**Background**

Builders of small production machines need a ready-made motorised belt linear axis that carries a workpiece or tool between stations. They buy it through dealers, bolt it into their own frame and maintain it themselves. The maker machines and assembles machine-frame components. Its milling machines take parts up to 600 mm long, and new dedicated tools have to be small.

**Goals**

- Travel of 945 mm between first contact with the end stops.
- Speed of at least 250 mm/s while pushing 450 N continuously.
- Payload of 25 kg, centred on the table, with the axis level.
- Fixtures measuring 160 × 130 mm sit fully on the table.
- An overrun at full speed, with the motor still driving, ends without damage.
- Guide play and belt tension can be reset with hand tools, without taking the axis apart.
- Volume: 400 a year.

**Constraints**

- Overall size at most 1,600 mm long, 250 mm wide and 340 mm high. Nothing may hang below the mounting face.
- Mass at most 25 kg, so that two fitters can place it.
- The host frame and the fixtures use T-slots 8 mm wide at 45 mm pitch. The axis bolts to the frame and takes the fixtures with the same nuts.
- Supply is 400 V three-phase, from an inverter in the host's cabinet that suits a motor of 250 W. Sensors run on 24 V DC and leave by one 4-pin M12 connector.
- The emergency stop is category 1 to EN 60204-1: a controlled stop, then power off.
- No cable may travel with the table.
- The axis works indoors, in dry workshop dust. The host machine guards the moving parts, and its own sensors give the stopping positions.

**Design reasoning**

### What the axis has to withstand

Three cases size the parts. In normal work the belt pulls 450 N plus an estimated 60 N of drag. With the force at the table's top, 33 mm above the belt's cords, the couple is 450 × 0.033 = 15 N·m. Over rollers 100 mm apart that adds 75 N to each of two rollers, on top of 61 N of payload.

The second case is a stall at the inverter's torque limit. The third is an overrun into an end stop with the motor still pushing. The overrun is the hardest on the guide.

### Motor at the end, standing up

A motor on the carriage would shorten the heads, but its cable would travel, which the brief forbids. The motor therefore sits at one end.

- An in-line gearmotor across the axis is too wide. Its motor alone reaches 227 mm from the beam's middle, and the carriage takes 77 mm on the other side: 304 mm against 250.
- A worm gearmotor lying outward along the axis just fits, at about 1,578 mm, but takes 150 mm more of the host's length for the same travel.
- Pointing inward it meets the carriage leg; pointing down it passes the mounting face.

Upright, it gives 1,427 × 225 × 307 mm.

The motor overhangs the end of the track, so the carriage must stop short of it. The clear span becomes 945 of travel + 24 of buffer stroke + 180 of table + 30 at the motor + 3 at the idler = 1,182 mm.

### A beam that is also the belt's return duct

The beam is a 45 × 90 extrusion in 6063-T6, 1,220 mm long, with six 8 mm slots. It is only sawn, so the 600 mm milling limit does not touch it. It weighs about 4 kg. The same section in steel would weigh nearly 12 kg and break the mass limit. The lower belt run passes through the middle hollow, and the upper one lies just above the beam.

### Rods and rollers rather than a ball rail

A recirculating-ball rail wants a flat seat milled over the full span, about twice what the machines take. Two 12 mm hardened rods need no milling. Each lies in an extruded carrier that its own rod wedges into the beam's upper side slot. The heads trap the rods' ground ends.

Four 35 mm track rollers grip the rods from outside. Two sit on plain pins and two on pins with 0.75 mm eccentricity, which take up the play. A 4 mm bar through the leg's outer slot turns a pin and holds it while its nut is tightened from below, so nothing comes off. An oiled felt at each end of both legs wipes the rod.

### Torque from motor to table

An 18-tooth AT10 pulley moves the belt 180 mm per turn, at a pitch radius of 28.65 mm. The work needs 510 N × 28.65 mm = 14.6 N·m at the pulley.

A 0.25 kW motor gives 1.73 N·m at 1,380 rpm. Through a 15:1 worm at 70 % that is 18.2 N·m at 92 rpm, or 634 − 60 = 574 N at 276 mm/s. A 0.18 kW motor would leave about 396 N and fail.

The inverter limits torque to the rated value, so the belt pull at a stall peaks at 634 N. Nine teeth in mesh carry about 1,060 N on the 16 mm belt. Pretension is 900 N, above that peak, so no strand goes slack at a stall.

Pretension loads each pulley with 1,800 N and the work can add up to 510 N, so each 6005 bearing takes at most 1,155 N. At a catalogue rating of 11.2 kN, (11,200/1,155)³ million turns at 92 rpm is over 150,000 hours.

### Heads from plates and spacers

A head milled from solid would turn most of a 118 × 120 × 61 mm block into chips, and a casting needs its own pattern or die and still has to be milled and bored. Each head is instead two milled 6061 plates, joined by sawn profile spacers. Two 8 mm dowels align the plates, in holes reamed in the set-up that bores the bearing seat. Each bearing has 0.3 mm behind its outer ring, so the spacers' width cannot preload it.

The heads close the ends of the beam's slots, which would shut out the frame's plain nuts. Each bottom spacer continues the beam's bottom slot, so a window of 20 × 15 mm is milled through its lips. A nut of 16 × 13 mm goes in there and slides on into the beam, which itself stays only sawn.

A jaw coupling some 60 mm long, where the adapter takes 20, would bring the width to about 265 mm. A plain 14 mm connecting shaft with two keys joins gearmotor and pulley shaft instead. In an overrun the belt's pull of 896 N means 25.7 N·m, so each key carries 3.7 kN on 40 mm², about 92 MPa. The shaft's inner end is 0.06 mm loose and greased, so it carries torque only. The price is a wall of only 2.5 mm between the pulley shaft's bore and its outer key seat, whose fatigue strength has still to be worked out.

### Gripping an open-ended belt

Each belt end lies in a grooved steel plate under an aluminium block, with eight teeth engaged. The teeth are rated 940 N. Six M4 screws at 1.2 N·m press with about 9 kN, which is estimated to add 2 kN of friction. At a stall the pull stays below 900 + 634 = 1,534 N, and in an overrun it averages less than 900 + 896 = 1,796 N.

One clamp is screwed fast to a steel anchor under the table. Two M5 screws, reached from the carriage's end, draw the other, with 10 mm of take-up left. They lie level with the belt's cords, so the clamp does not tip.

### Ending a runaway

Inductive limit switches trip 20 mm before the buffers. The inverter's ramp at 3 m/s² takes 0.276²/(2 × 3) = 12.7 mm, plus a few millimetres of response.

If that fails, rotor, carriage and payload bring an estimated 4.3 J, and the driving motor adds 574 N × 12 mm = 6.9 J. Each hydraulic absorber is rated 20 J. Taking up these 11.2 J over 12 mm needs about 930 N on average; the parts are sized for 1,500 N. Most of that energy comes through the belt. With the inverter's limit at 1.4 times rated torque, the belt would pull about 1,150 N on average, a little above the 1,060 N of its teeth in mesh. The limit is therefore set to rated torque, which brings this pull to about 1,150 − 0.4 × 634 = 896 N. That leaves less reserve for starting under load, which has to be tested, as has the pull's short peak. At the absorber's full 1,500 N that peak would pass 1,060 N, so the absorber's force curve is needed before release; if it shows this, a softer absorber or a wider belt with its pulleys and clamps must go in. The inverter belongs to the host, so the axis's instructions must tell the installer to set its torque limit to this value. The absorbers stand 39.5 mm off the beam's middle, so a full hit yaws the carriage with 59 N·m and puts about 590 N on two diagonal rollers. They also stand 59 mm below the belt's cords: 1,500 × 0.059 = 89 N·m of pitch, or about 440 N more on each roller vertically.

### How 400 a year are made

- Beam, carriers, spacers, table, legs and covers are extrusions, sawn and then machined where needed. Their dies are small tools.
- The end caps are moulded in PA6 in small moulds, with ribbed pegs or a single screw.
- Head plates, belt anchor, toothed plates, striker and stops are milled, all well under 600 mm.
- Shafts and pins are turned; flanges and backing blocks are laser-cut.
- Gearmotor, bearings, rollers, belt, absorbers, switches and fasteners are bought, so dealers can supply them as spares.

### Leads

Both switches sit on the frame. Their leads run in the beam's far lower slot to a junction box with the M12 plug; a cover strip closes the slot between the switches. For the motor cable, the installer fits a gland in the terminal box's M20 entry. Nothing travels.

### Assembly and service

1. Slide the carriers in and roll in the rods; insert the slot nuts.
2. Build the carriage on its back, roll it on and set the eccentrics.
3. Fit the far plates, spacers and pulley sets; thread the belt; close the heads.
4. Clamp the belt ends and tension to 900 N by the span's frequency.
5. Add switches, covers, striker, wipers and stops, then the gearmotor.

For service, three case bolts and one retaining screw free the gearmotor; pulleys and belt stay as they are.

### Check against the brief

- Travel: met, 945 mm. Between the switch points it is 905 mm.
- Speed and force: met by calculation once the axis is running, 276 mm/s and 574 N. Starting against 450 N at rated torque is to be tested, since a worm is less efficient from rest. It needs 14.6/(1.73 × 15) = 56 %; if the gearbox's data sheet gives less, the gearbox must change, or the torque limit must rise with a wider belt.
- Payload: to be tested. A roller carries about 136 N vertically in work plus the carriage's own weight; this and the overrun's loads have still to be set against its catalogue rating. Stiffness is to be tested.
- Table: met, 180 × 150 mm, with three slots at 45 mm pitch.
- Overrun: to be tested. By calculation the absorber takes 11.2 J of 20 J, and the belt's teeth in mesh carry about 896 N of 1,060 N on average; the test has to cover the pull's short peak, once the force curve shows it below 1,060 N.
- Adjustment with hand tools: met for belt tension. Open for guide play until the buyer confirms room for a wrench: the pin nuts are reached from below, about 50 mm above the mounting face.
- Size: met, 1,427 × 225 × 307 mm, with nothing below the mounting face.
- Mass: estimated at 20 to 23 kg; to be weighed.
- Frame and fixture slots: met in size and pitch, and a finished axis takes the frame's plain nuts. They enter the beam's bottom slot through the windows in the heads' bottom spacers, before the axis is set down on the frame. The table's caps leave its top slots open, so the fixtures' nuts slide in from the sides.
- Supply, M12 plug and still cables: met, with a 0.25 kW motor in star at 400 V, 24 V switches on one 4-pin plug, and every lead on the frame.
- Category 1 stop: to be tested with the host's inverter and safety relay.
- Dust: the felts protect the rods, but the belt runs open; to be tested.
- Volume: the processes suit 400 a year, but the hours per axis have still to be worked out against the shop's capacity.

Weak spots:

- There is no brake and the worm does not hold, so the axis must lie level.
- With the drive end's absorber pushed right in, the table's edge is 3 mm from the line of the fan cowl. A load that overhangs that edge on the motor's side can hit the motor. This is unresolved: buyers must be asked whether they need such an overhang, and if so the beam must be longer.
- The roller pins' heads bear on a narrow seat in the legs, so their nuts get 12 N·m only.

design.py (build123d, millimetres) builds the pieces and their assembly, and ends with product, the parts list, where each made piece names the folder of its shop programs. Its other words: bodies: what moves as one, the first standing still; joins: how the copies of a body hold; joints: a tree, each at 0 in the pose drawn; holds_by: the pair that keeps a setting, or hand, or load; stops: copies that meet at the end of a range; couples: gears, screws, belts and cables; cables: drawn only; order: each copy with the way it comes from, and how far; show: about six seconds of the product at work; stands: false if it is held, hung or bolted down; mounted: what a wall, door or bench holds; in_place: wound, tied or threaded where it sits; carries: the load of its use; yearly: how many are made in a year; spec: the ratings, loads, sizes and flows of such a product; drives: what moves each axis; tools: tool points with their payload; unit: two parts of one bought reducer or screw. Part 1 of 3:

FILE: design.py
"""Toothed-belt linear axis on a 45 x 90 beam, with a roller carriage and an upright worm gearmotor.

X is the travel, Y runs across the beam, Z is up. The gearmotor is at -X, on the +Y side.
"""

import math

from build123d import *


# ---- Profile system: series 45, slot 8
GRID = 45
THIN = 18.5  # the flat profiles of the series
SLOT_W, SLOT_LIP, SLOT_DEPTH = 8, 4.5, 12.5
CHAMBER_W, CHAMBER_DEPTH = 14, 9.5
CORE_D = 5  # core holes: tap size of M6, and seats of the caps' pegs
DIE_R = 0.5  # least corner radius of a profile
CLEAR = {4: 4.5, 5: 5.5, 6: 6.6, 8: 9}  # clearance holes
SINK_D = {4: 8.96, 6: 13.44, 8: 16.8}  # countersinks for ISO 10642 M4 and M6, and DIN 7991 M8
SEAT_D = 11  # counterbore for ISO 4762 M6
HEAD_RIM = 0.4  # of a DIN 7991 head, which is 16 across
LEAD = 0.5  # lead-in chamfers
REAM_STOCK, REAM_ROOM = 0.2, 0.6  # a dowel's hole is drilled this much smaller and deeper, then reamed H7

# ---- Beam and guide
BEAM_L, BEAM_H, BEAM_R = 1220, 2 * GRID, 3
BEAM_WALL, BEAM_WEB, BEAM_CORE_D, LIP_RETURN = 2, 1.8, 14, 2.5
SLOT_RELIEF = 1  # room for screw tips in the floor of the beam's slots
LOW_Z, HIGH_Z = GRID / 2, BEAM_H - GRID / 2  # the side slots
SPAN = 1182  # clear between the heads
ROD_D, ROD_L, ROD_CHAMFER = 12, SPAN, 0.4  # the head plates bear on its ground ends
LEG_Y = 53.5  # middle of each carriage leg, and of its rollers
ROLLER_D, ROLLER_W, ROLLER_BORE, ROLLER_RING_D = 35, 15.9, 12, 18  # track roller LFR5201-12
ROLLER_REACH = 21.75  # from its axis to the rod's
ROD_Y = LEG_Y - ROLLER_REACH
CARRIER_L, CARRIER_W, CARRIER_H, CARRIER_BEVEL = SPAN - 1, 20, 11, 3
CARRIER_HOOK, CARRIER_FOOT, CARRIER_LEG, CARRIER_SLIT = 1, 10, 1.8, 6
PRESS = 0.08  # what stays, after spreading, of the rod in its seat and of the carrier's foot in the slot
# As extruded, the carrier's legs and jaws lean inward and its lips stand open: the foot has 0.6 of play in the slot, and the jaws are 4 closer than the rod.
# The rod spreads the legs until they bear in the slot, then bends the jaws 0.56 a side further. A slot 0.15 wide, a foot 0.15 narrow and a seat 0.15 wide
# together use up 0.37 of that. A roller then closes the lips over the rod.
LEG_LEAN, JAW_LEAN, LIP_OPEN = 5, 3.5, 0.25

# ---- Heads; their origin is the pulley's axis, and +x points to the outer end
HEAD_W, HEAD_H, PLATE_T = 118, 120, 8
AXLE_X, AXLE_Z = 657.5, 68
HEAD_IN = SPAN / 2 - AXLE_X
HEAD_OUT, HEAD_TOP = HEAD_IN + HEAD_W, HEAD_H - AXLE_Z
FACE_Y = GRID / 2 + PLATE_T
SCREW_EDGE = 9
BEAM_SCREWS = [(HEAD_IN + SCREW_EDGE, z - AXLE_Z) for z in (LOW_Z, HIGH_Z)]
SPACER_SCREWS = [(0, HEAD_TOP - SCREW_EDGE), (HEAD_OUT - SCREW_EDGE, 0), (0, SCREW_EDGE - AXLE_Z)]
MOUNT_SQUARE, OPENING_D, BEARING_DEPTH = 48, 37, 4
BEARING_FLOAT = 0.3  # behind each outer ring, so that the spacers' width cannot preload the bearings
MOUNT_HOLES = [(i * MOUNT_SQUARE / 2, k * MOUNT_SQUARE / 2) for i in (1, -1) for k in (1, -1)]
PAD_H, PAD_R, PAD_PLAY = 4, 3, 0.3  # a pad inside each plate deepens the bearing seat and locates beam and spacers
PAD_X = (BEAM_L / 2 - AXLE_X + PAD_PLAY, HEAD_OUT - THIN - PAD_PLAY)
PAD_Y = (THIN - AXLE_Z + PAD_PLAY, HEAD_TOP - THIN - PAD_PLAY)
SPACER_R, SPACER_CORE_Y, SPACER_TAP = 1.5, 14.5, 18.5
CAP_T, CAP_R, CAP_EDGE = 2, 2, 1.2
PEG_L, PEG_BORE, PEG_D, PEG_RIB, PEG_CRUSH = 6, 2.4, 4.5, 0.8, 0.3  # the ribs stand this much over the core hole
BOTTOM_SPACER_L = 80
NUT_WINDOW, NUT_WINDOW_X = (20, 15, 3), 20  # the frame's plain nuts enter here; its middle is this far from the spacer's inner end
# Two dowels join the plates of a head. Their holes are reamed in the set-up that bores the bearing seat, so the seats line up within 0.03 (2.5 arc minutes).
HEAD_DOWEL, HEAD_DOWEL_DEPTH, HEAD_DOWELS = (8, 50), 7, [(-38, 0), (22, -39)]

# ---- Belt AT10 x 16 and its pulleys
PITCH, BELT_W, BELT_BACK, TOOTH_H, TOOTH_TIP, FLANK = 10, 16, 2, 2.5, 5, 25
TEETH, PULLEY_D, GAP_R = 18, 55.45, 25.15  # AT10 pulley of 18 teeth: outside, and the floor of its gaps
PITCH_R = TEETH * PITCH / (2 * math.pi)
BELT_R = 27.75  # where the belt's lands lie
PULLEY_W, HUB_D, HUB_L = 19, 32, 24
FLANGE_D, FLANGE_T, FLANGE_BORE, FLANGE_SCREW_R = 61, 1.5, 32.3, 20.5
FLANGE_ANGLES = (60, 180, 300)
BEARING = (25, 47, 12, 32)  # 6005: bore, outside, width, inner ring
SHAFT_D, SHAFT_L = BEARING[0] + 0.01, 2 * (FACE_Y - BEARING_DEPTH)  # k6
RING_L, RING_BORE, RING_D = (SHAFT_L - HUB_L) / 2 - BEARING[2], 25.2, 31  # the spacer ring, and the shaft's collar on the pulley's other side
UNDERCUT = (24.4, 1.5)  # the grinding wheel's run-out beside that collar
PULLEY_KEY, PULLEY_KEY_R, PULLEY_KEYWAY = (8, 5, 18), 9.5, 14.6  # DIN 6885 low key: its sizes, its seat and the hub's keyway from the axis
DRIVE_BORE, DRIVE_KEY, DRIVE_KEY_R, DRIVE_KEYWAY = 14, (5, 5, 25), 4, 9.3  # 14 H7 with a DIN 6885 keyway

# ---- Carriage; its origin lies under the middle of the table, on the floor
CARRIAGE_X = 415
TABLE_L, TABLE_W, TABLE_Z, TABLE_R = 4 * GRID, 150, 130, 2
TABLE_SLOTS = (-GRID, 0, GRID)
TABLE_CORES = (12.5, 32.5, 57.5)  # to each side of the middle
TABLE_PEGS = (-TABLE_CORES[2], -TABLE_CORES[0], TABLE_CORES[0], TABLE_CORES[2])
LEG_SCREW_X, ANCHOR_SCREW_X, ANCHOR_SCREW_Y = 1.5 * GRID, GRID / 2, 12.5
LEG_SCREWS = [(i * LEG_SCREW_X, k * LEG_Y) for k in (1, -1) for i in (1, -1)]
ANCHOR_SCREWS = [(i * ANCHOR_SCREW_X, k * ANCHOR_SCREW_Y) for k in (1, -1) for i in (1, -1)]
LEG_Z, LEG_H, LEG_R = TABLE_Z - THIN, 32, 1.5
LEG_TAP, CAP_TAP = 19, 15  # thread depths
LEG_VOID, LEG_PEG_X, LEG_PEG_D = (-15.25, -24.25, 10.5, 9), -14.7, 8.6  # a hollow, and the cap's peg in it
RIB_Y, RIB_NECK, RIB_HEAD, RIB_T, RIB_PLAY = 16, 3, 7, 2, 0.5  # the cover's T-rib in the leg
COVER_H, COVER_WALL, COVER_FLOOR, COVER_FLANGE = 30, 1.8, 1.2, 11
COVER_LIP = 5  # it stiffens the floor's inner edge
COVER_SCREW_X, COVER_TAP, COVER_ACCESS, NUT_ACCESS = 32, 11.5, 8.5, 22  # the floor is open under its own screws and under the pins' nuts
TABLE_DOWEL, TABLE_DOWEL_DEPTH, DOWEL_X = (6, 12), 6.5, GRID / 2  # two locate each leg and the belt anchor under the table
TABLE_DOWELS = [(i * DOWEL_X, y) for y in (LEG_Y, 0, -LEG_Y) for i in (1, -1)]
ROLLER_X, ECCENTRIC = 50, 0.75
PIN_HEAD, PIN_SEAT, PIN_D, PIN_THREAD = (18, 3.5), (19, 4), 14, 8
PIN_SHANK_L, PIN_JOURNAL_L, PIN_L, PIN_RELIEF = 27.5, 45, 55.8, (6, 2.5)  # lengths from under the head
TOMMY_D, TOMMY_WINDOW, TOMMY_FLOOR = 4.2, (26, 5), 3.5  # a 4 mm bar reaches each pin's cross holes through the leg's outer slot, and swings 45 degrees each way
TOMMY_Z = PIN_SEAT[1] - THIN / 2
PIN_PLAY, PIN_TIP = 0.02, 0.8
FLANGE_NUT = (13, 8, 17.9, 1.2)  # DIN 6923 M8: flats, height, flange and its rim
WASHER_T, WASHER_BORE = LEG_Z - LEG_H - HIGH_Z - ROLLER_W / 2, 12.2  # the spacer over each roller
LEG_CAP_T, LEG_CAP_WALL, LEG_CAP_EDGE, NOTCH_R, NOTCH_H = 4, 2, 1.5, 6.8, 24
LEG_CAP_BOSS, LEG_CAP_RIB, LEG_CAP_ROOT = 11.5, 1.3, 0.5
FELT_T, FELT_W, FELT_FRONT, FELT_BACK = 6, 13.6, 2.75, 17.75  # front and back from the rod's axis
POCKET_W, POCKET_BACK, DRAFT = 14, 20.75, 1
SPRING_D, SPRING_WIRE, SPRING_L, SPRING_FREE, SPRING_COILS = 5, 0.4, 12, 17, 9

# ---- Belt clamps; the origin of each is its nose, and +x points out of the carriage
# Each grips 8 teeth over their whole length, as a catalogue AT10 clamp plate does. The teeth alone are rated 940 N, above the pretension of 900 N. The block
# bears on nothing but the belt, so its six screws (1.2 N m, 9 kN in all) press at any belt thickness, and friction adds 2 kN; an overrun pulls 1800 N on average.
NOSE_X = (72.5, -97.5)  # the fixed and the sliding clamp, where the belt's teeth put them: 10 of take-up is left between their tails
JAW_TEETH, NOSE_W, CLAMP_W, CLAMP_R, TAPER_L = 8, 21, 36, 2, 12
CLAMP_L = JAW_TEETH * PITCH
JAW_Z = BEAM_H + 1
JAW_LAND = AXLE_Z + BELT_R - JAW_Z
GROOVE_L, GROOVE_DEPTH, GROOVE_R = 19, 2.6, 1.6
CLAMP_SCREWS = [(-land * PITCH, k * 12.5) for land in (2, 5, 7) for k in (1, -1)]
BLOCK_Z, BLOCK_H = AXLE_Z + BELT_R + BELT_BACK - 0.15, 6  # it squeezes the belt's back
TENSION_Y, TENSION_Z = 24.5, AXLE_Z + PITCH_R  # a screw on each side, level with the belt's cords, so that the clamp is not tipped
EAR_X, EAR_L, EAR_H, EAR_ROOT = -30, 12, 10, 2.6  # the toothed plate's ears, which those screws draw
ANCHOR_L, ANCHOR_W, ANCHOR_T, ANCHOR_R, ANCHOR_TAP = 2 * (NOSE_X[0] + EAR_X - EAR_L), 60, 7.5, 2.5, 25
ANCHOR_H, ANCHOR_WAY = LEG_Z - JAW_Z, CLAMP_W + 0.6

# ---- Striker, end stops and limit switches on the far side
# At full speed rotor, carriage and payload bring 4.3 J past the worm, and a motor that still drives adds 6.9 J over the buffer's stroke:
# 11.2 J of the 20 J that it takes, at 930 N.
STRIKER_L, STRIKER_W, STRIKER_R, STRIKER_IN, STRIKER_Z = 60, 19, 2, 31, 30  # its post, and its foot's inner face and underside
STRIKER_PLAY, STRIKER_SCREW_X, STRIKER_GRIP, STRIKER_SEAT_D, STRIKER_TAP = 0.5, 18, 34, 15, 18
STRIKER_H = LEG_Z - LEG_H - STRIKER_Z
STRIKER_FOOT = STRIKER_H - COVER_H - 1
STOP_T, STOP_W, STOP_Y, STOP_R, STOP_GRIP = 22, 28, (-12, 25.5), 2, 13.5  # from the middle of the slot
STOP_X = SPAN / 2 - STOP_T / 2
BUFFER_AT, BUFFER_D, BUFFER_PITCH, BUFFER_L = (17, 15), 14, 1.5, 76  # thread M14 x 1.5
BUFFER_STROKE, BUFFER_ROD, BUFFER_CAP, BUFFER_NUT, BUFFER_FORCE = 12, 4, (12, 10), (17, 5), 1500
MOTOR_ROOM, HEAD_ROOM = 3, 1  # left between the table's edge and the fan cowl, or the idler head's cap, when a buffer is pushed right in
FLAG_W, FLAG_H, FLAG_T, FLAG_GAP = 18, 14, 1.5, 1.5
FLAG_SCREW_X, FLAG_SCREW_Y, FLAG_SET, FLAG_TAP = 20, 38.5, 1.5, 8  # its slots set the gap by this much each way
SWITCH_L, SWITCH_W, SWITCH_T, SWITCH_SCREW_X, SWITCH_EARLY = 18, 14, 3, 18, 20  # each trips this far before its buffer
FLAG_Y = GRID / 2 + SWITCH_T + FLAG_GAP
STRIP_WALL, STRIP_BARB, STRIP_TOP = 1, 0.4, 0.8
JUNCTION_X, JUNCTION_SIZE, JUNCTION_MIDDLE = -526, (44, 25), (-15, 6)  # its screw, and its body from there
SOCKETS, SOCKET_D, SOCKET_DEPTH, OUTLET_X = [(-14, -0.5), (-14, 12.5)], 8, 6, -29  # two M8 sockets, and the M12 plug to the cabinet
PLUG_D, PLUG_H, PLUG_TAIL = 10, 14, 18

# ---- Adapter and connecting shaft
ADAPTER_D, ADAPTER_T, ADAPTER_BORE, ADAPTER_GRIP = 84, 20, 28, 10
SPIGOT_L, PILOT_D, PILOT_PLAY = 3, 52, 0.04
CASE_BOLT_R, CASE_BOLT_ANGLES = 33, (90, 180, 270)
SLEEVE_Y = (52.5, 110)  # the ends of the gearmotor's hollow output shaft
COLLAR_D, COLLAR_L, STUB_IN, STUB_OUT, STUB_PLAY, STUB_TAP = 20, 25, 35, 54, 0.02, 16
STUB_FLOAT = 0.06  # the greased end in the drive shaft only carries torque: it is free along its axis and tilts 6 arc minutes, twice what the head's seats can be off
END_WASHER = (6.4, 22, 4)
STUB_KEYS = (-COLLAR_L - STUB_IN / 2, 30)  # the middles of its keys, from the collar's seat

# ---- Gearmotor, bought complete; heights are from the output axis
WORM_X, WORM_Y, RATIO = 30, 84.5, 15
WORM_D, WHEEL_D, WHEEL_W = 15, 45, 14  # pitch diameters: module 1.5, 2 starts and 30 teeth
CASE_Y = (FACE_Y + ADAPTER_T, 70, 100)  # its front face, the drum's front and its back
CASE_HUB_R, DRUM_R, DRUM_X, CASE_FLAT, CASE_COVER_T = 39.5, 42, 6, 46.5, 4
CASE_EAR = (43.5, 4, 5)
CASE_COVER_SCREWS = [(-23.5, 23.5), (-23.5, -23.5), (14, 30), (14, -30)]
NECK_R, NECK_Z, BELL_R, BELL_Z = 18, 23.5, 45, 44.5
BODY_R, BODY_Z, JOINT_Z, BODY_TOP = 49.5, 61.5, 70, 188
LUG_R, LUG_TIP, LUG_W, LUG_TOP = 54.5, 59.5, (14, 8), 78  # its width at the body and at the tip
FIN_PITCH, FIN_T, FIN_Z, FIN_TIP, FIN_EDGE = 10, 2, 90, 60.5, 55
LABEL_Y, LABEL_TOP, LABEL_BOSSES = 56.5, 172, (104, 160)  # the seat of the rating plate
COWL_ROWS = [(186.5, 63.5, 33.5, 57.5), (212, 63.5, 33.5, 57.5), (230.5, 62, 33.5, 55.5), (238.5, 55, 30, 50)]  # height, middle of a side, and a corner
COWL_WALL, COWL_RIM, COWL_DISH, COWL_BUTTON = 1.5, 2.5, 1.5, 19
STATOR_D, STATOR_BORE, STATOR_Z, STATOR_SLOTS, WINDING_H = 90, 52, (98, 178), 24, 17
BOX_SIDE, BOX_Z, BOX_X = 80, 121.5, (-62, -70, -90.5)  # the back of its rim, the lid's seat and the lid's top
BOX_WAIST = 3  # each side slopes in by this much behind the rim
ENTRY_X, ENTRY_Z, ENTRY_D = -53, (108.5, 141.5), 20
STUD_PITCH, STUD_Z, BOARD_X = 16, (112.5, 130.5), (-54, -62)
MOTOR_RPM, MOTOR_NM, EFFICIENCY = 1380, 1.73, 0.7
TORQUE_LIMIT, DRAG = 1, 60  # the inverter's limit, which spares the 9 belt teeth in mesh (1060 N); N lost in rollers, wipers, belt and bearings

# ---- Where the carriage's middle stands when its striker meets a buffer
ENDS = (WORM_X - AXLE_X + COWL_ROWS[0][1] + MOTOR_ROOM + BUFFER_STROKE + TABLE_L / 2, SPAN / 2 - CAP_T - HEAD_ROOM - BUFFER_STROKE - TABLE_L / 2)
BUFFER_X = [end + k * (STRIKER_L / 2 + BUFFER_CAP[1] + BUFFER_STROKE) for end, k in zip(ENDS, (-1, 1))]  # the noses of their bodies
SWITCH_X = [end + k * (STRIKER_L / 2 - SWITCH_EARLY) for end, k in zip(ENDS, (-1, 1))]
STRIP_X = (SWITCH_X[0] + SWITCH_SCREW_X + SWITCH_L / 2, SWITCH_X[1] - SWITCH_L / 2)
STRIP_L = STRIP_X[1] - STRIP_X[0]

UP = (Align.CENTER, Align.CENTER, Align.MIN)
DOWN = (Align.CENTER, Align.CENTER, Align.MAX)
X, Y, Z = Vector(1, 0, 0), Vector(0, 1, 0), Vector(0, 0, 1)


# ======== Sketches that several pieces share


def mirrored(half):
    """The whole of an outline that is symmetric about its second axis."""
    return half + [(-u, v) for u, v in reversed(half)]


def polar(r, angle):
    return (r * math.cos(math.radians(angle)), r * math.sin(math.radians(angle)))


def outline(points, radius=0):
    """A closed outline, with all its corners rounded if a radius is given."""
    with BuildSketch() as s:
        Polygon(*points, align=None)
        if radius:
            fillet(s.vertices(), radius)
    return s.sketch


def half_section(points):
    """Points (radius, z), to revolve about Z."""
    return Plane.XZ * outline(points)


def tube_points(bore, d, z0, z1, edge=LEAD):
    """The half section of a ring, chamfered inside and outside."""
    r, big = bore / 2, d / 2
    return [(r, z0 + edge), (r + edge, z0), (big - edge, z0), (big, z0 + edge), (big, z1 - edge), (big - edge, z1), (r + edge, z1), (r, z1 - edge)]


def t_slot():
    """Slot 8 of the flat profiles, cut down from y = 0."""
    lip, wide = SLOT_W / 2, CHAMBER_W / 2
    return outline(mirrored([(lip, 2), (lip, -SLOT_LIP), (wide, -SLOT_LIP), (wide, -CHAMBER_DEPTH), (lip, -SLOT_DEPTH)]), DIE_R)


def beam_slot():
    """Slot 8 of the beam: wider inside, between thin diagonal webs."""
    lip, back, wide = SLOT_W / 2, SLOT_W / 2 + LIP_RETURN, SLOT_DEPTH
    floor = GRID / 2 - SLOT_DEPTH - BEAM_WEB
    half = [(lip, 2), (lip, -SLOT_LIP), (back, -SLOT_LIP), (back, -BEAM_WALL), (wide, -BEAM_WALL), (wide, wide - floor - SLOT_DEPTH), (floor, -SLOT_DEPTH),
            (lip + SLOT_RELIEF, -SLOT_DEPTH), (lip, -SLOT_DEPTH - SLOT_RELIEF)]
    return outline(mirrored(half), DIE_R)


def beam_section():
    side, post = GRID / 2 - BEAM_WALL, SLOT_DEPTH + BEAM_WALL
    floor = GRID / 2 - SLOT_DEPTH - BEAM_WEB
    waist = GRID / 2 - post
    quarter = [(side, waist), (floor + SLOT_DEPTH - waist, waist), (floor, SLOT_DEPTH)]
    belt_way = mirrored([(u, -v) for u, v in reversed(quarter)] + quarter)
    with BuildSketch() as s:
        with Locations((0, BEAM_H / 2)):
            RectangleRounded(GRID, BEAM_H, BEAM_R)
            add(outline(belt_way, 1), mode=Mode.SUBTRACT)
            with GridLocations(side + post, GRID + side + post, 2, 2):
                RectangleRounded(side - post, side - post, 1.2, mode=Mode.SUBTRACT)
        with Locations((0, LOW_Z), (0, HIGH_Z)):
            Circle(BEAM_CORE_D / 2, mode=Mode.SUBTRACT)
        sides = [Location((k * GRID / 2, z), -90 * k) for k in (1, -1) for z in (LOW_Z, HIGH_Z)]
        with Locations(Location((0, BEAM_H)), Location((0, 0), 180), *sides):
            add(beam_slot(), mode=Mode.SUBTRACT)
    return s.sketch


def leaned(points, pivot, angle):
    return [Vector(pivot) + (Vector(point) - Vector(pivot)).rotate(Axis.Z, angle) for point in points]


def carrier_section(extruded=False):
    """+x points away from the beam's face. The rod has spread its legs, whose hooks wedge behind the slot's lips."""
    wide, neck, hook, seat, r = CARRIER_W / 2, (SLOT_W + PRESS) / 2, DIE_R / 2 - SLOT_LIP, ROD_Y - GRID / 2, (ROD_D - PRESS) / 2
    slit, bridge, lip = neck - CARRIER_LEG, CARRIER_LEG - CARRIER_FOOT, LIP_OPEN * extruded
    on_seat = lambda angle: Vector(0, seat) + Vector(polar(r, angle))
    low, high = -math.degrees(math.acos(CARRIER_SLIT / 2 / r)), 0 if extruded else math.degrees(math.asin((CARRIER_H - seat) / r))
    jaw = [(neck, 0), (wide, 0), (wide, CARRIER_H - CARRIER_BEVEL), (wide - CARRIER_BEVEL + lip, CARRIER_H), *[(r + lip, CARRIER_H)] * extruded, on_seat(high), on_seat(low / 2), on_seat(low), (slit, 0)]
    leg = [(neck + CARRIER_HOOK, hook - 2 * CARRIER_HOOK), (neck + CARRIER_HOOK, hook - CARRIER_HOOK), (neck, hook)]
    half = leaned([*leg, *leaned(jaw, (neck - CARRIER_LEG / 2, 0), JAW_LEAN * extruded), (slit, bridge + slit)], (slit, bridge), LEG_LEAN * extruded)
    *outside, top, middle, bottom, waist, root = [(q.Y, q.X) for q in half]
    with BuildSketch() as s:
        with BuildLine():
            Polyline((-CARRIER_FOOT, 0), (-CARRIER_FOOT, neck - CARRIER_HOOK), *outside, top)
            ThreePointArc(top, middle, bottom)
            Polyline(bottom, waist, root)
            TangentArc((bridge, 0), root, tangent=(0, 1))
            mirror(about=Plane.XZ)
        make_face()
    return s.sketch


def spacer_section():
    """Profile 45 x 18.5; its slotted face is y = 0."""
    with BuildSketch() as s:
        with Locations((0, -THIN / 2)):
            RectangleRounded(GRID, THIN, SPACER_R)
            with GridLocations(2 * SPACER_CORE_Y, 0, 2, 1):
                Circle(CORE_D / 2, mode=Mode.SUBTRACT)
        add(t_slot(), mode=Mode.SUBTRACT)
    return s.sketch


def table_section():
    """Profile 180 x 18.5, with three slots on top and one in each edge."""
    with BuildSketch() as s:
        with Locations((0, -THIN / 2)):
            RectangleRounded(TABLE_L, THIN, TABLE_R)
        with Locations(*[(k * x, -THIN / 2) for x in TABLE_CORES for k in (1, -1)]):
            Circle(CORE_D / 2, mode=Mode.SUBTRACT)
        edges = [Location((k * TABLE_L / 2, -THIN / 2), -90 * k) for k in (1, -1)]
        with Locations(*[Location((x, 0)) for x in TABLE_SLOTS], *edges):
            add(t_slot(), mode=Mode.SUBTRACT)
    return s.sketch


def leg_section():
    """Profile 45 x 32; +x is the outer side, y = 0 the top."""
    neck, head = (RIB_NECK + RIB_PLAY) / 2, (RIB_HEAD + RIB_PLAY) / 2
    groove = mirrored([(neck, -1), (neck, RIB_T), (head, RIB_T), (head, 2 * RIB_T + RIB_PLAY)])
    with BuildSketch() as s:
        with Locations((0, -LEG_H / 2)):
            RectangleRounded(GRID, LEG_H, LEG_R)
        with Locations(*[Location((k * GRID / 2, -THIN / 2), -90 * k) for k in (1, -1)]):
            add(t_slot(), mode=Mode.SUBTRACT)
        with Locations((0, -THIN / 2)):
            Circle(CORE_D / 2, mode=Mode.SUBTRACT)
        with Locations(LEG_VOID[:2]):
            RectangleRounded(*LEG_VOID[2:], 1.5, mode=Mode.SUBTRACT)
        with Locations((RIB_Y, -LEG_H)):
            add(outline(groove), mode=Mode.SUBTRACT)
    return s.sketch


def cover_section():
    """+x is the outer side, y = 0 the leg's underside. It slides on by its T-rib."""
    out, wall, floor = GRID / 2, COVER_WALL, -COVER_H
    shell = [(out, 0), (out - COVER_FLANGE, 0), (out - COVER_FLANGE, -wall), (out - wall, -wall), (out - wall, floor + COVER_FLOOR),
             (wall - out, floor + COVER_FLOOR), (wall - out, floor + COVER_LIP), (-out, floor + COVER_LIP), (-out, floor), (out, floor)]
    under = RIB_T + RIB_PLAY / 2
    rib = mirrored([(RIB_NECK / 2, 0), (RIB_NECK / 2, under), (RIB_HEAD / 2, under), (RIB_HEAD / 2, under + RIB_T)])
    with BuildSketch() as s:
        add(outline(shell, 0.8))
        with Locations((RIB_Y, 0)):
            add(outline(rib))
    return s.sketch


def strip_section():
    """Its cover lies on the beam's face, y = 0; the barbs lie behind the slot's lips."""
    out, low = SLOT_W / 2 - 0.05, -SLOT_LIP - 1.5
    leg = [(out + 1, STRIP_TOP), (out + 1, 0), (out, 0), (out, -SLOT_LIP), (out + STRIP_BARB, -SLOT_LIP), (out, low), (out - STRIP_WALL, low), (out - STRIP_WALL, STRIP_TOP - STRIP_WALL - 0.2)]
    return outline(mirrored(leg))


def pulley_section():
    """Toothed bar AT10; a gap lies on +x."""
    flare = 4 * math.tan(math.radians(FLANK))
    gap = outline([(GAP_R, -TOOTH_TIP / 2), (GAP_R + 4, -TOOTH_TIP / 2 - flare), (GAP_R + 4, TOOTH_TIP / 2 + flare), (GAP_R, TOOTH_TIP / 2)])
    with BuildSketch() as s:
        Circle(PULLEY_D / 2)
        with PolarLocations(0, TEETH):
            add(gap, mode=Mode.SUBTRACT)
        fillet(s.vertices(), 0.4)
    return s.sketch


def clamp_outline(ears=False):
    """The plan of a belt clamp: a tapered nose, a body, and on the toothed plate an ear at each side."""
    half, middle = [(0, NOSE_W / 2), (-TAPER_L, CLAMP_W / 2), (-CLAMP_L, CLAMP_W / 2)], (EAR_X - EAR_L / 2, 0)
    with BuildSketch() as s:
        add(outline(half + [(x, -y) for x, y in reversed(half)], CLAMP_R))
        if ears:
            with Locations(middle):
                RectangleRounded(EAR_L, ANCHOR_W, CLAMP_R)
            fillet(s.vertices().sort_by_distance(middle)[:4], EAR_ROOT)
    return s.sketch


def striker_post(play=0):
    with BuildSketch() as s:
        SlotOverall(STRIKER_L + 2 * play, STRIKER_W + 2 * play)
    return s.sketch


def striker_foot():
    """Its origin is the post's middle."""
    with BuildSketch() as s:
        with Locations((0, STRIKER_W / 2)):
            RectangleRounded(STRIKER_L, LEG_Y + STRIKER_W / 2 - STRIKER_IN, STRIKER_R, align=(Align.CENTER, Align.MAX))
    return s.sketch


def stop_outline():
    with BuildSketch() as s:
        with Locations((STOP_W / 2, sum(STOP_Y) / 2)):
            RectangleRounded(STOP_W, STOP_Y[1] - STOP_Y[0], STOP_R)
    return s.sketch


def dowel_hole(d, depth):
    """A blind reamed hole under z = 0, with its lead-in."""
    r, pilot = d / 2, (d - REAM_STOCK) / 2
    with BuildPart() as p:
        revolve(half_section([(0, 0), (r + LEAD, 0), (r, -LEAD), (r, -depth), (pilot, -depth), (pilot, -depth - REAM_ROOM), (0, -depth - REAM_ROOM)]), Axis.Z)
    return p.part


def peg():
    """A cored peg under z = 0, with four crush ribs and a lead-in."""
    r, crest = PEG_D / 2, (CORE_D + PEG_CRUSH) / 2
    with BuildPart() as p:
        with BuildSketch():
            Circle(r)
            for angle in (45, -45):
                SlotOverall(2 * crest, PEG_RIB, rotation=angle)
        extrude(amount=-PEG_L)
        revolve(half_section([(0, 0), (crest + 1, 0), (crest + 1, 3 - PEG_L), (r - LEAD / 2, -PEG_L), (PEG_BORE / 2, -PEG_L), (PEG_BORE / 2 - 0.1, -0.5), (0, -0.5)]), Axis.Z, mode=Mode.INTERSECT)
    return p.part


def keyseat(key, floor, z, side=1):
    """The seat of a parallel key along Z, on the +x or -x side; it is extruded outward."""
    with BuildSketch(Plane((side * floor, 0, z), x_dir=Z, z_dir=side * X)) as s:
        SlotOverall(key[2], key[0])
    return s.sketch


# ======== Beam and guide


def make_beam():
    with BuildPart() as p:
        extrude(Plane.YZ * beam_section(), BEAM_L / 2, both=True)
    return p.part


def make_rod_carrier():
    with BuildPart() as p:
        extrude(Plane.YZ * carrier_section(), CARRIER_L / 2, both=True)
    return p.part


def make_guide_rod():
    with BuildPart() as p:
        Cylinder(ROD_D / 2, ROD_L)
        chamfer(p.edges().filter_by(GeomType.CIRCLE), ROD_CHAMFER)
    return p.part


# ======== Heads


def head_plate(hand):
    """The outer face is z = 0; hand is the side of x on which the head's outer end lies."""
    seat = dowel_hole(HEAD_DOWEL[0], HEAD_DOWEL_DEPTH)
    with BuildPart() as p:
        with Locations((hand * (HEAD_IN + HEAD_OUT) / 2, HEAD_H / 2 - AXLE_Z)):
            Box(HEAD_W, HEAD_H, PLATE_T, align=UP)
        with BuildSketch(Plane.XY.offset(PLATE_T)):
            with Locations((hand * sum(PAD_X) / 2, sum(PAD_Y) / 2)):
                RectangleRounded(PAD_X[1] - PAD_X[0], PAD_Y[1] - PAD_Y[0], PAD_R)
        extrude(amount=PAD_H)
        with Locations((0, 0, PLATE_T + PAD_H)):
            CounterBoreHole(OPENING_D / 2, BEARING[1] / 2, PLATE_T + PAD_H - BEARING_DEPTH + BEARING_FLOAT)
        chamfer(p.edges().group_by(Axis.Z)[-1], LEAD)
        with Locations(*[(hand * x, y, PLATE_T + PAD_H) for x, y in HEAD_DOWELS]):
            add(seat, mode=Mode.SUBTRACT)
        with Locations(*MOUNT_HOLES):
            Hole(6 / 2)
        with Locations(*[Location((hand * x, y, 0), (180, 0, 0)) for x, y in BEAM_SCREWS + SPACER_SCREWS]):
            CounterSinkHole(CLEAR[8] / 2, SINK_D[8] / 2, counter_sink_angle=90)
    return p.part


def make_head_plate_left():
    return head_plate(1)


def make_head_plate_right():
    return head_plate(-1)


def spacer(length, screw, mitre):
    """It runs from x = -length to 0, where it may be mitred; the plates' screws lie at x = -screw."""
    with BuildPart() as p:
        extrude(Plane.YZ * spacer_section(), -length)
        if mitre:
            split(bisect_by=Plane((0, 0, 0), z_dir=(-1, 0, 1)))
        with Locations(*[Plane((-screw, k * GRID / 2, -SCREW_EDGE), z_dir=k * Y) for k in (1, -1)]):
            Hole(8 / 2, SPACER_TAP)
    return p.part


def make_top_spacer():
    return spacer(HEAD_W, HEAD_OUT, True)


def make_end_spacer():
    return spacer(HEAD_H, HEAD_TOP, True)


def make_bottom_spacer():
    """Its slot continues the beam's bottom slot, and a window through the lips lets plain nuts in."""
    with BuildPart() as p:
        add(spacer(BOTTOM_SPACER_L, HEAD_OUT - THIN, False))
        with BuildSketch():
            with Locations((NUT_WINDOW_X - BOTTOM_SPACER_L, 0)):
                RectangleRounded(*NUT_WINDOW)
        extrude(amount=-SLOT_LIP - 1, mode=Mode.SUBTRACT)
    return p.part


def profile_cap(length, pegs):
    """The end cap of a flat profile; its ribbed pegs press into the core holes."""
    pin = peg()
    with BuildPart() as p:
        with BuildSketch():
            RectangleRounded(length, THIN, CAP_R)
        extrude(amount=CAP_T)
        fillet(p.edges().group_by(Axis.Z)[-1], CAP_EDGE)
        with Locations(*[(x, 0) for x in pegs]):
            add(pin)
    return p.part


def make_head_cap():
    return profile_cap(GRID, (-SPACER_CORE_Y, SPACER_CORE_Y))


def make_pulley():
    with BuildPart() as p:
        extrude(pulley_section(), PULLEY_W / 2, both=True)
        Cylinder(HUB_D / 2, HUB_L)
        Hole(BEARING[0] / 2)
        ends = p.edges().group_by(Axis.Z)
        chamfer([*ends[0], *ends[-1]], LEAD)
        Box(PULLEY_KEYWAY, PULLEY_KEY[0], 2 * HUB_L, align=(Align.MIN, Align.CENTER, Align.CENTER), mode=Mode.SUBTRACT)
        with Locations(*[polar(FLANGE_SCREW_R, a) for a in FLANGE_ANGLES]):
            Hole(4 / 2)
        with Locations(Plane.YZ.offset(PULLEY_D / 2)):
            Hole(6 / 2, PULLEY_D / 2 - PULLEY_KEYWAY + 1)
    return p.part


def make_pulley_flange():
    with BuildPart() as p:
        Cylinder(FLANGE_D / 2, FLANGE_T, align=UP)
        Hole(FLANGE_BORE / 2)
        with Locations(*[polar(FLANGE_SCREW_R, a) for a in FLANGE_ANGLES]):
            Hole(CLEAR[4] / 2)
    return p.part


def make_spacer_ring():
    with BuildPart() as p:
        revolve(half_section(tube_points(RING_BORE, RING_D, 0, RING_L, 0.3)), Axis.Z)
    return p.part


def shaft_points():
    """The outside of a pulley's shaft. The pulley is pressed against one side of its collar, and a bearing against the other."""
    r, end, low, high, neck, run = SHAFT_D / 2, SHAFT_L / 2, HUB_L / 2, HUB_L / 2 + RING_L, UNDERCUT[0] / 2, UNDERCUT[1]
    collar = [(r, low - run), (neck, low - run), (neck, low), (RING_D / 2, low), (RING_D / 2, high), (neck, high), (neck, high + run), (r, high + run)]
    return [(r - LEAD, -end), (r, LEAD - end), *collar, (r, end - LEAD), (r - LEAD, end)]


def make_idler_shaft():
    with BuildPart() as p:
        revolve(half_section([(0, -SHAFT_L / 2), *shaft_points(), (0, SHAFT_L / 2)]), Axis.Z)
        extrude(keyseat(PULLEY_KEY, PULLEY_KEY_R, 0, -1), SHAFT_D, mode=Mode.SUBTRACT)
    return p.part


def make_drive_shaft():
    r, end = DRIVE_BORE / 2, SHAFT_L / 2
    with BuildPart() as p:
        revolve(half_section([(r, LEAD - end), (r + LEAD, -end), *shaft_points(), (r + LEAD, end), (r, end - LEAD)]), Axis.Z)
        extrude(keyseat(PULLEY_KEY, PULLEY_KEY_R, 0, -1), SHAFT_D, mode=Mode.SUBTRACT)
        Box(DRIVE_KEYWAY, DRIVE_KEY[0], SHAFT_L, align=(Align.MIN, Align.CENTER, Align.CENTER), mode=Mode.SUBTRACT)
    return p.part


def make_adapter():
    """z = 0 lies on the head plate. The spigot centres it there, and the recess centres the gear case."""
    with BuildPart() as p:
        Cylinder(ADAPTER_D / 2, ADAPTER_T, align=UP)
        Cylinder((OPENING_D - PILOT_PLAY) / 2, SPIGOT_L, align=DOWN)
        with Locations((0, 0, ADAPTER_T)):
            CounterBoreHole(ADAPTER_BORE / 2, PILOT_D / 2, SPIGOT_L)
        rims = p.edges().filter_by(GeomType.CIRCLE).group_by(Axis.Z)
        chamfer([rims[0].sort_by(SortBy.RADIUS)[-1], rims[1].sort_by(SortBy.RADIUS)[-1], *rims[-1]], LEAD)
        with Locations(*[(x, y, ADAPTER_T) for x, y in MOUNT_HOLES]):
            CounterBoreHole(CLEAR[6] / 2, SEAT_D / 2, ADAPTER_T - ADAPTER_GRIP)
        with Locations(*[polar(CASE_BOLT_R, a) for a in CASE_BOLT_ANGLES]):
            Hole(6 / 2)
    return p.part


def make_connecting_shaft():
    """z = 0 is the collar's seat on the gearmotor's sleeve; -z goes into the drive shaft."""
    with BuildPart() as p:
        Cylinder((DRIVE_BORE - STUB_PLAY) / 2, STUB_OUT, align=UP)
        Cylinder((DRIVE_BORE - STUB_FLOAT) / 2, COLLAR_L + STUB_IN, align=DOWN)
        Cylinder(COLLAR_D / 2, COLLAR_L, align=DOWN)
        ends = p.edges().filter_by(GeomType.CIRCLE).group_by(Axis.Z)
        chamfer([*ends[0], *ends[-1]], LEAD)
        for z in STUB_KEYS:
            extrude(keyseat(DRIVE_KEY, DRIVE_KEY_R, z), DRIVE_BORE, mode=Mode.SUBTRACT)
        with Locations((0, 0, STUB_OUT)):
            Cylinder(6 / 2, STUB_TAP, align=DOWN, mode=Mode.SUBTRACT)
            Cylinder(5 / 2, STUB_TAP + 3, align=DOWN, mode=Mode.SUBTRACT)
    return p.part


# ======== Carriage


def make_carriage_top():
    seat = dowel_hole(TABLE_DOWEL[0], TABLE_DOWEL_DEPTH)
    with BuildPart() as p:
        extrude(Plane.XZ * table_section(), TABLE_W / 2, both=True)
        with Locations(*LEG_SCREWS, *ANCHOR_SCREWS):
            CounterSinkHole(CLEAR[8] / 2, SINK_D[8] / 2, counter_sink_angle=90)
        with Locations(*[Location((x, y, -THIN), (180, 0, 0)) for x, y in TABLE_DOWELS]):
            add(seat, mode=Mode.SUBTRACT)
    return p.part


def make_top_cap():
    """It leaves the ends of the table's top slots open for plain nuts; -y is the table's top."""
    with BuildPart() as p:
        add(profile_cap(TABLE_L, TABLE_PEGS))
        with BuildSketch():
            with Locations(*[Location((x, -THIN / 2), 180) for x in TABLE_SLOTS]):
                add(t_slot())
        extrude(amount=2 * CAP_T, mode=Mode.SUBTRACT)
    return p.part


def make_carriage_leg():
    seat = dowel_hole(TABLE_DOWEL[0], TABLE_DOWEL_DEPTH)
    with BuildPart() as p:
        extrude(Plane.YZ * leg_section(), TABLE_L / 2, both=True)
        with GridLocations(2 * ROLLER_X, 0, 2, 1):
            CounterBoreHole(PIN_D / 2, PIN_SEAT[0] / 2, PIN_SEAT[1])
        with GridLocations(2 * LEG_SCREW_X, 0, 2, 1):
            Hole(8 / 2, LEG_TAP)
            Hole(6.8 / 2, LEG_TAP + 4)
        with Locations(*[Plane((k * TABLE_L / 2, 0, -THIN / 2), z_dir=k * X) for k in (1, -1)]):
            Hole(6 / 2, CAP_TAP)
        with Locations(*[Location((k * COVER_SCREW_X, RIB_Y, -LEG_H), (180, 0, 0)) for k in (1, -1)]):
            Hole(4 / 2, COVER_TAP)
            Hole(3.3 / 2, COVER_TAP + 1.5)
        with Locations(*[Location((k * STRIKER_SCREW_X, 0, -LEG_H), (180, 0, 0)) for k in (1, -1)]):  # the striker fits either side
            Hole(8 / 2, STRIKER_TAP)
            Hole(6.8 / 2, STRIKER_TAP + 4)
        with GridLocations(2 * DOWEL_X, 0, 2, 1):
            add(seat, mode=Mode.SUBTRACT)
        with BuildSketch(Plane((0, TOMMY_FLOOR, -THIN / 2), x_dir=X, z_dir=Y)):
            with GridLocations(2 * ROLLER_X, 0, 2, 1):
                SlotOverall(*TOMMY_WINDOW)
        extrude(amount=GRID / 2, mode=Mode.SUBTRACT)
    return p.part


def make_roller_cover():
    with BuildPart() as p:
        extrude(Plane.YZ * cover_section(), TABLE_L / 2, both=True)
        with BuildSketch(Plane.XY.offset(-COVER_H)):
            add(striker_post(STRIKER_PLAY))
            with GridLocations(2 * ROLLER_X, 0, 2, 1):
                Circle(NUT_ACCESS / 2)
        extrude(amount=COVER_FLOOR, mode=Mode.SUBTRACT)
        with Locations(*[Location((k * COVER_SCREW_X, RIB_Y, -COVER_H), (180, 0, 0)) for k in (1, -1)]):
            CounterBoreHole(CLEAR[4] / 2, COVER_ACCESS / 2, COVER_H / 2)
    return p.part


def roller_pin(offset):
    """z = 0 is under the head. Journal and thread stand off the shank's axis by offset. A bar in its cross holes turns it, and holds it against its nut."""
    with BuildPart() as p:
        Cylinder(PIN_HEAD[0] / 2, PIN_HEAD[1], align=UP)
        Cylinder((PIN_D - PIN_PLAY) / 2, PIN_SHANK_L, align=DOWN)
        with Locations((offset, 0)):
            Cylinder((ROLLER_BORE - PIN_PLAY) / 2, PIN_JOURNAL_L, align=DOWN)
        ends = p.edges().filter_by(GeomType.CIRCLE).group_by(Axis.Z)
        chamfer([*ends[0], *ends[-1]], LEAD)
        with Locations((offset, 0, -PIN_L)):
            Cylinder(PIN_RELIEF[0] / 2, PIN_L - PIN_JOURNAL_L, align=UP)
            Cylinder(PIN_THREAD / 2, PIN_L - PIN_JOURNAL_L - PIN_RELIEF[1], align=UP)
        chamfer(p.edges().group_by(Axis.Z)[0], PIN_TIP)
        with Locations((0, 0, TOMMY_Z)):
            for turn in ((90, 0, 0), (0, 90, 0)):
                Cylinder(TOMMY_D / 2, 2 * PIN_D, rotation=turn, mode=Mode.SUBTRACT)
    return p.part


def make_roller_pin():
    return roller_pin(0)


def make_eccentric_pin():
    return roller_pin(ECCENTRIC)


def make_roller_spacer():
    with BuildPart() as p:
        revolve(half_section(tube_points(WASHER_BORE, ROLLER_RING_D, 0, WASHER_T, 0.3)), Axis.Z)
    return p.part


CAP_ROD = (-ROLLER_REACH, HIGH_Z - LEG_Z + THIN / 2)  # the rod's axis, from the leg cap's screw


def leg_cap_outline():
    """The plan of a leg cap round its screw, with the notch that clears rod and carrier."""
    x, y = CAP_ROD
    mouth = (-GRID / 2 - x, NOTCH_H / 2)
    angle = math.degrees(math.atan2(mouth[1], mouth[0]) - math.acos(NOTCH_R / math.hypot(*mouth)))
    touch = polar(NOTCH_R, angle)
    with BuildSketch() as s:
        with Locations((0, THIN / 2 - (LEG_H + COVER_H) / 2)):
            RectangleRounded(GRID, LEG_H + COVER_H, CAP_R)
        with Locations((x, y)):
            Circle(NOTCH_R, mode=Mode.SUBTRACT)
            Polygon(mouth, (mouth[0], -mouth[1]), (touch[0], -touch[1]), touch, align=None, mode=Mode.SUBTRACT)
    return s.sketch


def felt_pocket(reach=3):
    """The room for felt and spring. It opens toward the rod, and runs on by reach past the rod's axis."""
    x, y = CAP_ROD
    rise = math.tan(math.radians(DRAFT / 2))
    with BuildPart() as p:
        for back, wide in ((POCKET_BACK, POCKET_W), (FELT_BACK + SPRING_L, SPRING_D + 0.6)):
            for u in (back, -reach):
                with BuildSketch(Plane.YZ.offset(x + u)):
                    with Locations((y, LEG_CAP_WALL - FELT_T / 2)):
                        Rectangle(wide + 2 * rise * (back - u), FELT_T + 2 * rise * (FELT_BACK + SPRING_L - u))
            loft()
    return p.part


def felt_housing():
    """The plan of the walls round that pocket."""
    wall = LEG_CAP_RIB
    narrow, wide = SPRING_D / 2 + 0.3 + wall, POCKET_W / 2 + wall + 0.2
    half = [(0, wide), (POCKET_BACK + wall, wide), (POCKET_BACK + wall, narrow), (FELT_BACK + SPRING_L + wall, narrow)]
    with BuildSketch() as s:
        with Locations(CAP_ROD):
            add(outline(half + [(u, -v) for u, v in reversed(half)], 1))
        add(leg_cap_outline(), mode=Mode.INTERSECT)
    return s.sketch


def leg_cap_hollow():
    """What is cored out of a leg cap from behind."""
    with BuildPart() as p:
        with BuildSketch():
            add(leg_cap_outline())
            offset(amount=-LEG_CAP_WALL, kind=Kind.INTERSECTION)
            Circle(LEG_CAP_BOSS / 2, mode=Mode.SUBTRACT)
            add(felt_housing(), mode=Mode.SUBTRACT)
            offset(amount=-LEG_CAP_ROOT - 0.2)
            offset(amount=LEG_CAP_ROOT + 0.2)
        extrude(amount=LEG_CAP_T - LEG_CAP_WALL, dir=Z)
        fillet(p.edges().group_by(Axis.Z)[-1], LEG_CAP_ROOT)
    return p.part


def make_leg_cap_left():
    """z = 0 lies on the leg's end, +x is the outer side. Behind it a pocket guides the felt."""
    wall = LEG_CAP_WALL
    with BuildPart() as p:
        extrude(leg_cap_outline(), LEG_CAP_T, dir=Z)
        fillet(p.edges().group_by(Axis.Z)[-1], LEG_CAP_EDGE)
        add(leg_cap_hollow(), mode=Mode.SUBTRACT)
        extrude(felt_housing(), FELT_T, dir=-Z, taper=DRAFT)
        add(felt_pocket(), mode=Mode.SUBTRACT)
        with Locations((LEG_PEG_X, LEG_VOID[1] + THIN / 2, -2 * wall)):
            r = LEG_PEG_D / 2
            Cone(r - 0.1, r, 3 * wall, align=UP)
            Cone(r - LEG_CAP_RIB + 0.1, r - LEG_CAP_RIB, 3 * wall, align=UP, mode=Mode.SUBTRACT)
        fillet(p.edges().filter_by(GeomType.CIRCLE).filter_by(lambda e: abs(e.radius - r + LEG_CAP_RIB / 2) < LEG_CAP_RIB).group_by(Axis.Z)[-1], LEG_CAP_ROOT)
        with Locations((0, 0, LEG_CAP_T)):
            CounterSinkHole(CLEAR[6] / 2, SINK_D[6] / 2, counter_sink_angle=90)
    return p.part


def make_leg_cap_right():
    with BuildPart() as p:
        add(mirror(make_leg_cap_left(), Plane.YZ, mode=Mode.PRIVATE))
    return p.part


def make_felt_wiper():
    """Its origin is the rod's axis."""
    with BuildPart() as p:
        with Locations(((FELT_FRONT + FELT_BACK) / 2, 0)):
            Box(FELT_BACK - FELT_FRONT, FELT_W, FELT_T)
        Hole(ROD_D / 2)
    return p.part


def make_wiper_spring():
    with BuildPart() as p:
        Cylinder(SPRING_D / 2, SPRING_L, align=UP)
        Hole(SPRING_D / 2 - SPRING_WIRE)
    return p.part


def make_belt_anchor():
    """z = 0 lies under the table. It bridges the clamps' tails, and its two cheeks guide them and take their screws."""
    with BuildPart() as p:
        with BuildSketch():
            RectangleRounded(ANCHOR_L, ANCHOR_W, ANCHOR_R)
        extrude(amount=-ANCHOR_T)
        with BuildSketch():
            with GridLocations(0, (ANCHOR_W + ANCHOR_WAY) / 2, 1, 2):
                RectangleRounded(ANCHOR_L, (ANCHOR_W - ANCHOR_WAY) / 2, ANCHOR_R)
        extrude(amount=-ANCHOR_H)
        with Locations(*ANCHOR_SCREWS):
            Hole(8 / 2)
        with GridLocations(2 * DOWEL_X, 0, 2, 1):
            CounterSinkHole(TABLE_DOWEL[0] / 2, TABLE_DOWEL[0] / 2 + LEAD, counter_sink_angle=90)
        with Locations(*[Plane((i * ANCHOR_L / 2, k * TENSION_Y, TENSION_Z - LEG_Z), z_dir=i * X) for i in (1, -1) for k in (1, -1)]):
            Hole(5 / 2, ANCHOR_TAP)
            Hole(4.2 / 2, ANCHOR_TAP + 2.5)
    return p.part


def make_toothed_plate():
    """The belt lies teeth down in grooves of the AT10 form."""
    flare = GROOVE_DEPTH * math.tan(math.radians(FLANK))
    with BuildPart() as p:
        extrude(clamp_outline(True), EAR_H, dir=Z)
        with Locations((0, 0, JAW_LAND)):
            Box(2 * CLAMP_L, CLAMP_W + 2 * CLAMP_R, EAR_H, align=UP, mode=Mode.SUBTRACT)
        for k in range(JAW_TEETH):
            for z, grow in ((JAW_LAND - GROOVE_DEPTH, 0), (JAW_LAND, flare)):
                with BuildSketch(Plane((-(k + 0.5) * PITCH, 0, z))):
                    RectangleRounded(TOOTH_TIP + 2 * grow, GROOVE_L + 2 * grow, GROOVE_R + grow)
            loft(mode=Mode.SUBTRACT)
        with Locations(*CLAMP_SCREWS):
            Hole(4 / 2)
        with Locations(*[Plane((EAR_X, k * TENSION_Y, TENSION_Z - JAW_Z), z_dir=X) for k in (1, -1)]):
            Hole(CLEAR[5] / 2, EAR_L)
    return p.part


def make_backing_block():
    """It presses the belt into the toothed plate from end to end."""
    with BuildPart() as p:
        extrude(clamp_outline(), BLOCK_H, dir=Z)
        with Locations(*[(x, y, BLOCK_H) for x, y in CLAMP_SCREWS]):
            CounterSinkHole(CLEAR[4] / 2, SINK_D[4] / 2, counter_sink_angle=90)
    return p.part

def make_striker():
    """z = 0 lies under the far leg. Its post stands in the roller cover's window, and the ends of its foot meet the buffers."""
    with BuildPart() as p:
        extrude(striker_post(), STRIKER_H, dir=-Z)
        extrude(Plane.XY.offset(-STRIKER_H) * striker_foot(), STRIKER_FOOT, dir=Z)
        with Locations(*[Location((k * STRIKER_SCREW_X, 0, -STRIKER_H), (180, 0, 0)) for k in (1, -1)]):
            CounterBoreHole(CLEAR[8] / 2, STRIKER_SEAT_D / 2, STRIKER_H - STRIKER_GRIP)
        with Locations(*[Location((k * FLAG_SCREW_X, FLAG_SCREW_Y - LEG_Y, -STRIKER_H), (180, 0, 0)) for k in (1, -1)]):
            Hole(4 / 2, FLAG_TAP)
            Hole(3.3 / 2, FLAG_TAP + 2.5)
    return p.part


def make_switch_flag():
    """z = 0 lies under the striker; y = 0 is the face that the switches see."""
    with BuildPart() as p:
        with BuildSketch(Plane.YZ) as s:
            Polygon((0, 0), (FLAG_W, 0), (FLAG_W, FLAG_T), (FLAG_T, FLAG_T), (FLAG_T, FLAG_H), (0, FLAG_H), align=None)
            fillet(s.vertices().sort_by_distance((0, 0))[0], 2 * FLAG_T)
            fillet(s.vertices().sort_by_distance((FLAG_T, FLAG_T))[0], FLAG_T)
        extrude(amount=STRIKER_L / 2, both=True)
        with BuildSketch():
            with Locations(*[(k * FLAG_SCREW_X, FLAG_SCREW_Y - FLAG_Y) for k in (1, -1)]):
                SlotCenterToCenter(2 * FLAG_SET, CLEAR[4], rotation=90)
        extrude(amount=FLAG_T, mode=Mode.SUBTRACT)
    return p.part


def make_end_stop():
    """It butts against the head plate's edge. The buffer is screwed through it, which sets where the stroke ends."""
    with BuildPart() as p:
        extrude(stop_outline(), STOP_T / 2, both=True)
        with Locations(BUFFER_AT):
            Hole(BUFFER_D / 2)
        with Locations(Plane.YZ.offset(STOP_W)):
            CounterBoreHole(CLEAR[6] / 2, SEAT_D / 2, STOP_W - STOP_GRIP)
    return p.part


def make_cover_strip():
    with BuildPart() as p:
        extrude(Plane.YZ * strip_section(), STRIP_L / 2, both=True)
    return p.part


# ======== Bought parts


def ring(bore, d, width):
    with BuildPart() as p:
        Cylinder(d / 2, width, align=UP)
        Hole(bore / 2)
    return p.part


def socket_screw(points, key, top, depth):
    """A screw from its half section, with a hexagon socket sunk from z = top."""
    with BuildPart() as p:
        revolve(half_section(points), Axis.Z)
        with BuildSketch(Plane.XY.offset(top)):
            RegularPolygon(key / 2, 6, major_radius=False)
        extrude(amount=-depth, mode=Mode.SUBTRACT)
    return p.part


def tip(d, length):
    return [(d / 2, 0.1 * d - length), (0.4 * d, -length), (0, -length)]


def cap_screw(d, length):
    head, key = {4: (7, 3), 5: (8.5, 4), 6: (10, 5), 8: (13, 6)}[d]
    return socket_screw([(0, d), (head / 2 - 0.5, d), (head / 2, d - 0.5), (head / 2, 0), (d / 2, 0), *tip(d, length)], key, d, 0.55 * d)


def sunk_screw(d, length):
    r = SINK_D[d] / 2
    rim = [(r - HEAD_RIM, 0), (r - HEAD_RIM, -HEAD_RIM)] if d == 8 else [(r, 0)]
    return socket_screw([(0, 0), *rim, (d / 2, (d - SINK_D[d]) / 2), *tip(d, length)], {4: 2.5, 6: 4, 8: 5}[d], 0, 0.44 * d)


def button_screw(length):
    return socket_screw([(0, 2.2), (1.6, 2.2), (2.8, 1.6), (3.8, 0.35), (3.8, 0), (2, 0), *tip(4, length)], 2.5, 2.2, 1.4)


def set_screw(d, length):
    return socket_screw([(0, 0), (d / 2, 0), *tip(d, length)], d / 2, 0, 0.65 * d)


def dowel(d, length):
    with BuildPart() as p:
        Cylinder(d / 2, length, align=UP)
        chamfer(p.edges().filter_by(GeomType.CIRCLE), d / 10)
    return p.part


def make_pin_nut():
    """Its flange bears on z = 0."""
    flats, height, flange, rim = FLANGE_NUT
    with BuildPart() as p:
        with BuildSketch():
            RegularPolygon(flats / 2, 6, major_radius=False)
        extrude(amount=height)
        revolve(half_section([(0, 0), (flange / 2, 0), (flange / 2, rim), (flats / 2 - 0.5, 2 * rim), (0, 2 * rim)]), Axis.Z)
        Hole(PIN_THREAD / 2)
    return p.part


def slot_nut(d):
    """z = 0 is the beam's face; the slot runs along x."""
    with BuildPart() as p:
        extrude(Plane.YZ * outline(mirrored([(3.8, -1), (3.8, -SLOT_LIP), (6.5, -SLOT_LIP), (6.5, -9), (4.5, -11)])), 8, both=True)
        Hole(d / 2)
    return p.part


def parallel_key(key):
    """It lies along z, and stands on x = 0."""
    with BuildPart() as p:
        extrude(keyseat(key, 0, 0), key[1])
    return p.part


def outer_ring(sizes):
    """The outer ring of a sealed ball bearing, with its seals set back."""
    bore, d, width, inner = sizes
    r, lip = inner / 2, inner / 2 + 0.6 * (d - inner) / 2
    with BuildPart() as p:
        revolve(half_section([(r, 0.4), (lip, 0.4), (lip, 0), (d / 2 - 0.3, 0), (d / 2, 0.3), (d / 2, width - 0.3), (d / 2 - 0.3, width), (lip, width), (lip, width - 0.4), (r, width - 0.4)]), Axis.Z)
    return p.part


def inner_ring(sizes):
    with BuildPart() as p:
        revolve(half_section(tube_points(sizes[0], sizes[3], 0, sizes[2], 0.3)), Axis.Z)
    return p.part


def make_roller():
    """The outer ring of a track roller. Its gothic groove touches the rod at 30 degrees above and below."""
    half = ROLLER_W / 2
    with BuildPart() as p:
        with BuildSketch(Plane.XZ):
            add(outline([(ROLLER_RING_D / 2, 0.5 - half), (14, 0.5 - half), (14, -half), (ROLLER_D / 2, -half), (ROLLER_D / 2, half), (14, half), (14, half - 0.5), (ROLLER_RING_D / 2, half - 0.5)]))
            with BuildSketch(mode=Mode.PRIVATE) as groove:
                for angle, mode in ((30, Mode.ADD), (-30, Mode.INTERSECT)):
                    with Locations(Vector(ROLLER_REACH, 0) + Vector(polar(1, angle))):
                        Circle(ROD_D / 2 + 1, mode=mode)
            add(groove.sketch, mode=Mode.SUBTRACT)
        revolve(axis=Axis.Z)
    return p.part


def on_belt(run, r):
    """The point at radius r from the pulleys' axes, run mm along the belt from the top of the drive pulley."""
    straight, turn = 2 * AXLE_X, math.pi * PITCH_R
    lap, run = divmod(run % (2 * (straight + turn)), straight + turn)
    angle = max(run - straight, 0) / PITCH_R
    side = 1 - 2 * lap
    return (side * (min(run, straight) - AXLE_X + r * math.sin(angle)), side * r * math.cos(angle))


def make_belt():
    root = TOOTH_TIP / 2 + TOOTH_H * math.tan(math.radians(FLANK))
    tooth = [(-root, BELT_R), (-TOOTH_TIP / 2, BELT_R - TOOTH_H), (TOOTH_TIP / 2, BELT_R - TOOTH_H), (root, BELT_R)]
    with BuildPart() as p:
        with BuildSketch(Plane.XZ):
            SlotCenterToCenter(2 * AXLE_X, 2 * (BELT_R + BELT_BACK))
            Polygon(*[on_belt(k * PITCH + u, r) for k in range(round(4 * AXLE_X / PITCH) + TEETH) for u, r in tooth], align=None, mode=Mode.SUBTRACT)
        extrude(amount=BELT_W / 2, both=True)
    return p.part


def make_buffer():
    """The threaded body of a shock absorber; z = 0 is its nose, on which the plunger's cap bottoms."""
    with BuildPart() as p:
        Cylinder(BUFFER_D / 2, BUFFER_L, align=DOWN)
        chamfer(p.edges().filter_by(GeomType.CIRCLE), 1)
        Hole(BUFFER_ROD / 2, 2 * BUFFER_STROKE + 1)
        with BuildSketch(Plane.XY.offset(-BUFFER_L)):
            RegularPolygon(2.5, 6, major_radius=False)
        extrude(amount=4, mode=Mode.SUBTRACT)
    return p.part


def make_buffer_plunger():
    with BuildPart() as p:
        with Locations((0, 0, BUFFER_STROKE)):
            Cylinder(BUFFER_CAP[0] / 2, BUFFER_CAP[1], align=UP)
        fillet(p.edges().group_by(Axis.Z)[-1], 1)
        Cylinder(BUFFER_ROD / 2, 2 * BUFFER_STROKE)
    return p.part


def make_buffer_nut():
    with BuildPart() as p:
        with BuildSketch():
            RegularPolygon(BUFFER_NUT[0] / 2, 6, major_radius=False)
            Circle(BUFFER_D / 2, mode=Mode.SUBTRACT)
        extrude(amount=BUFFER_NUT[1])
    return p.part
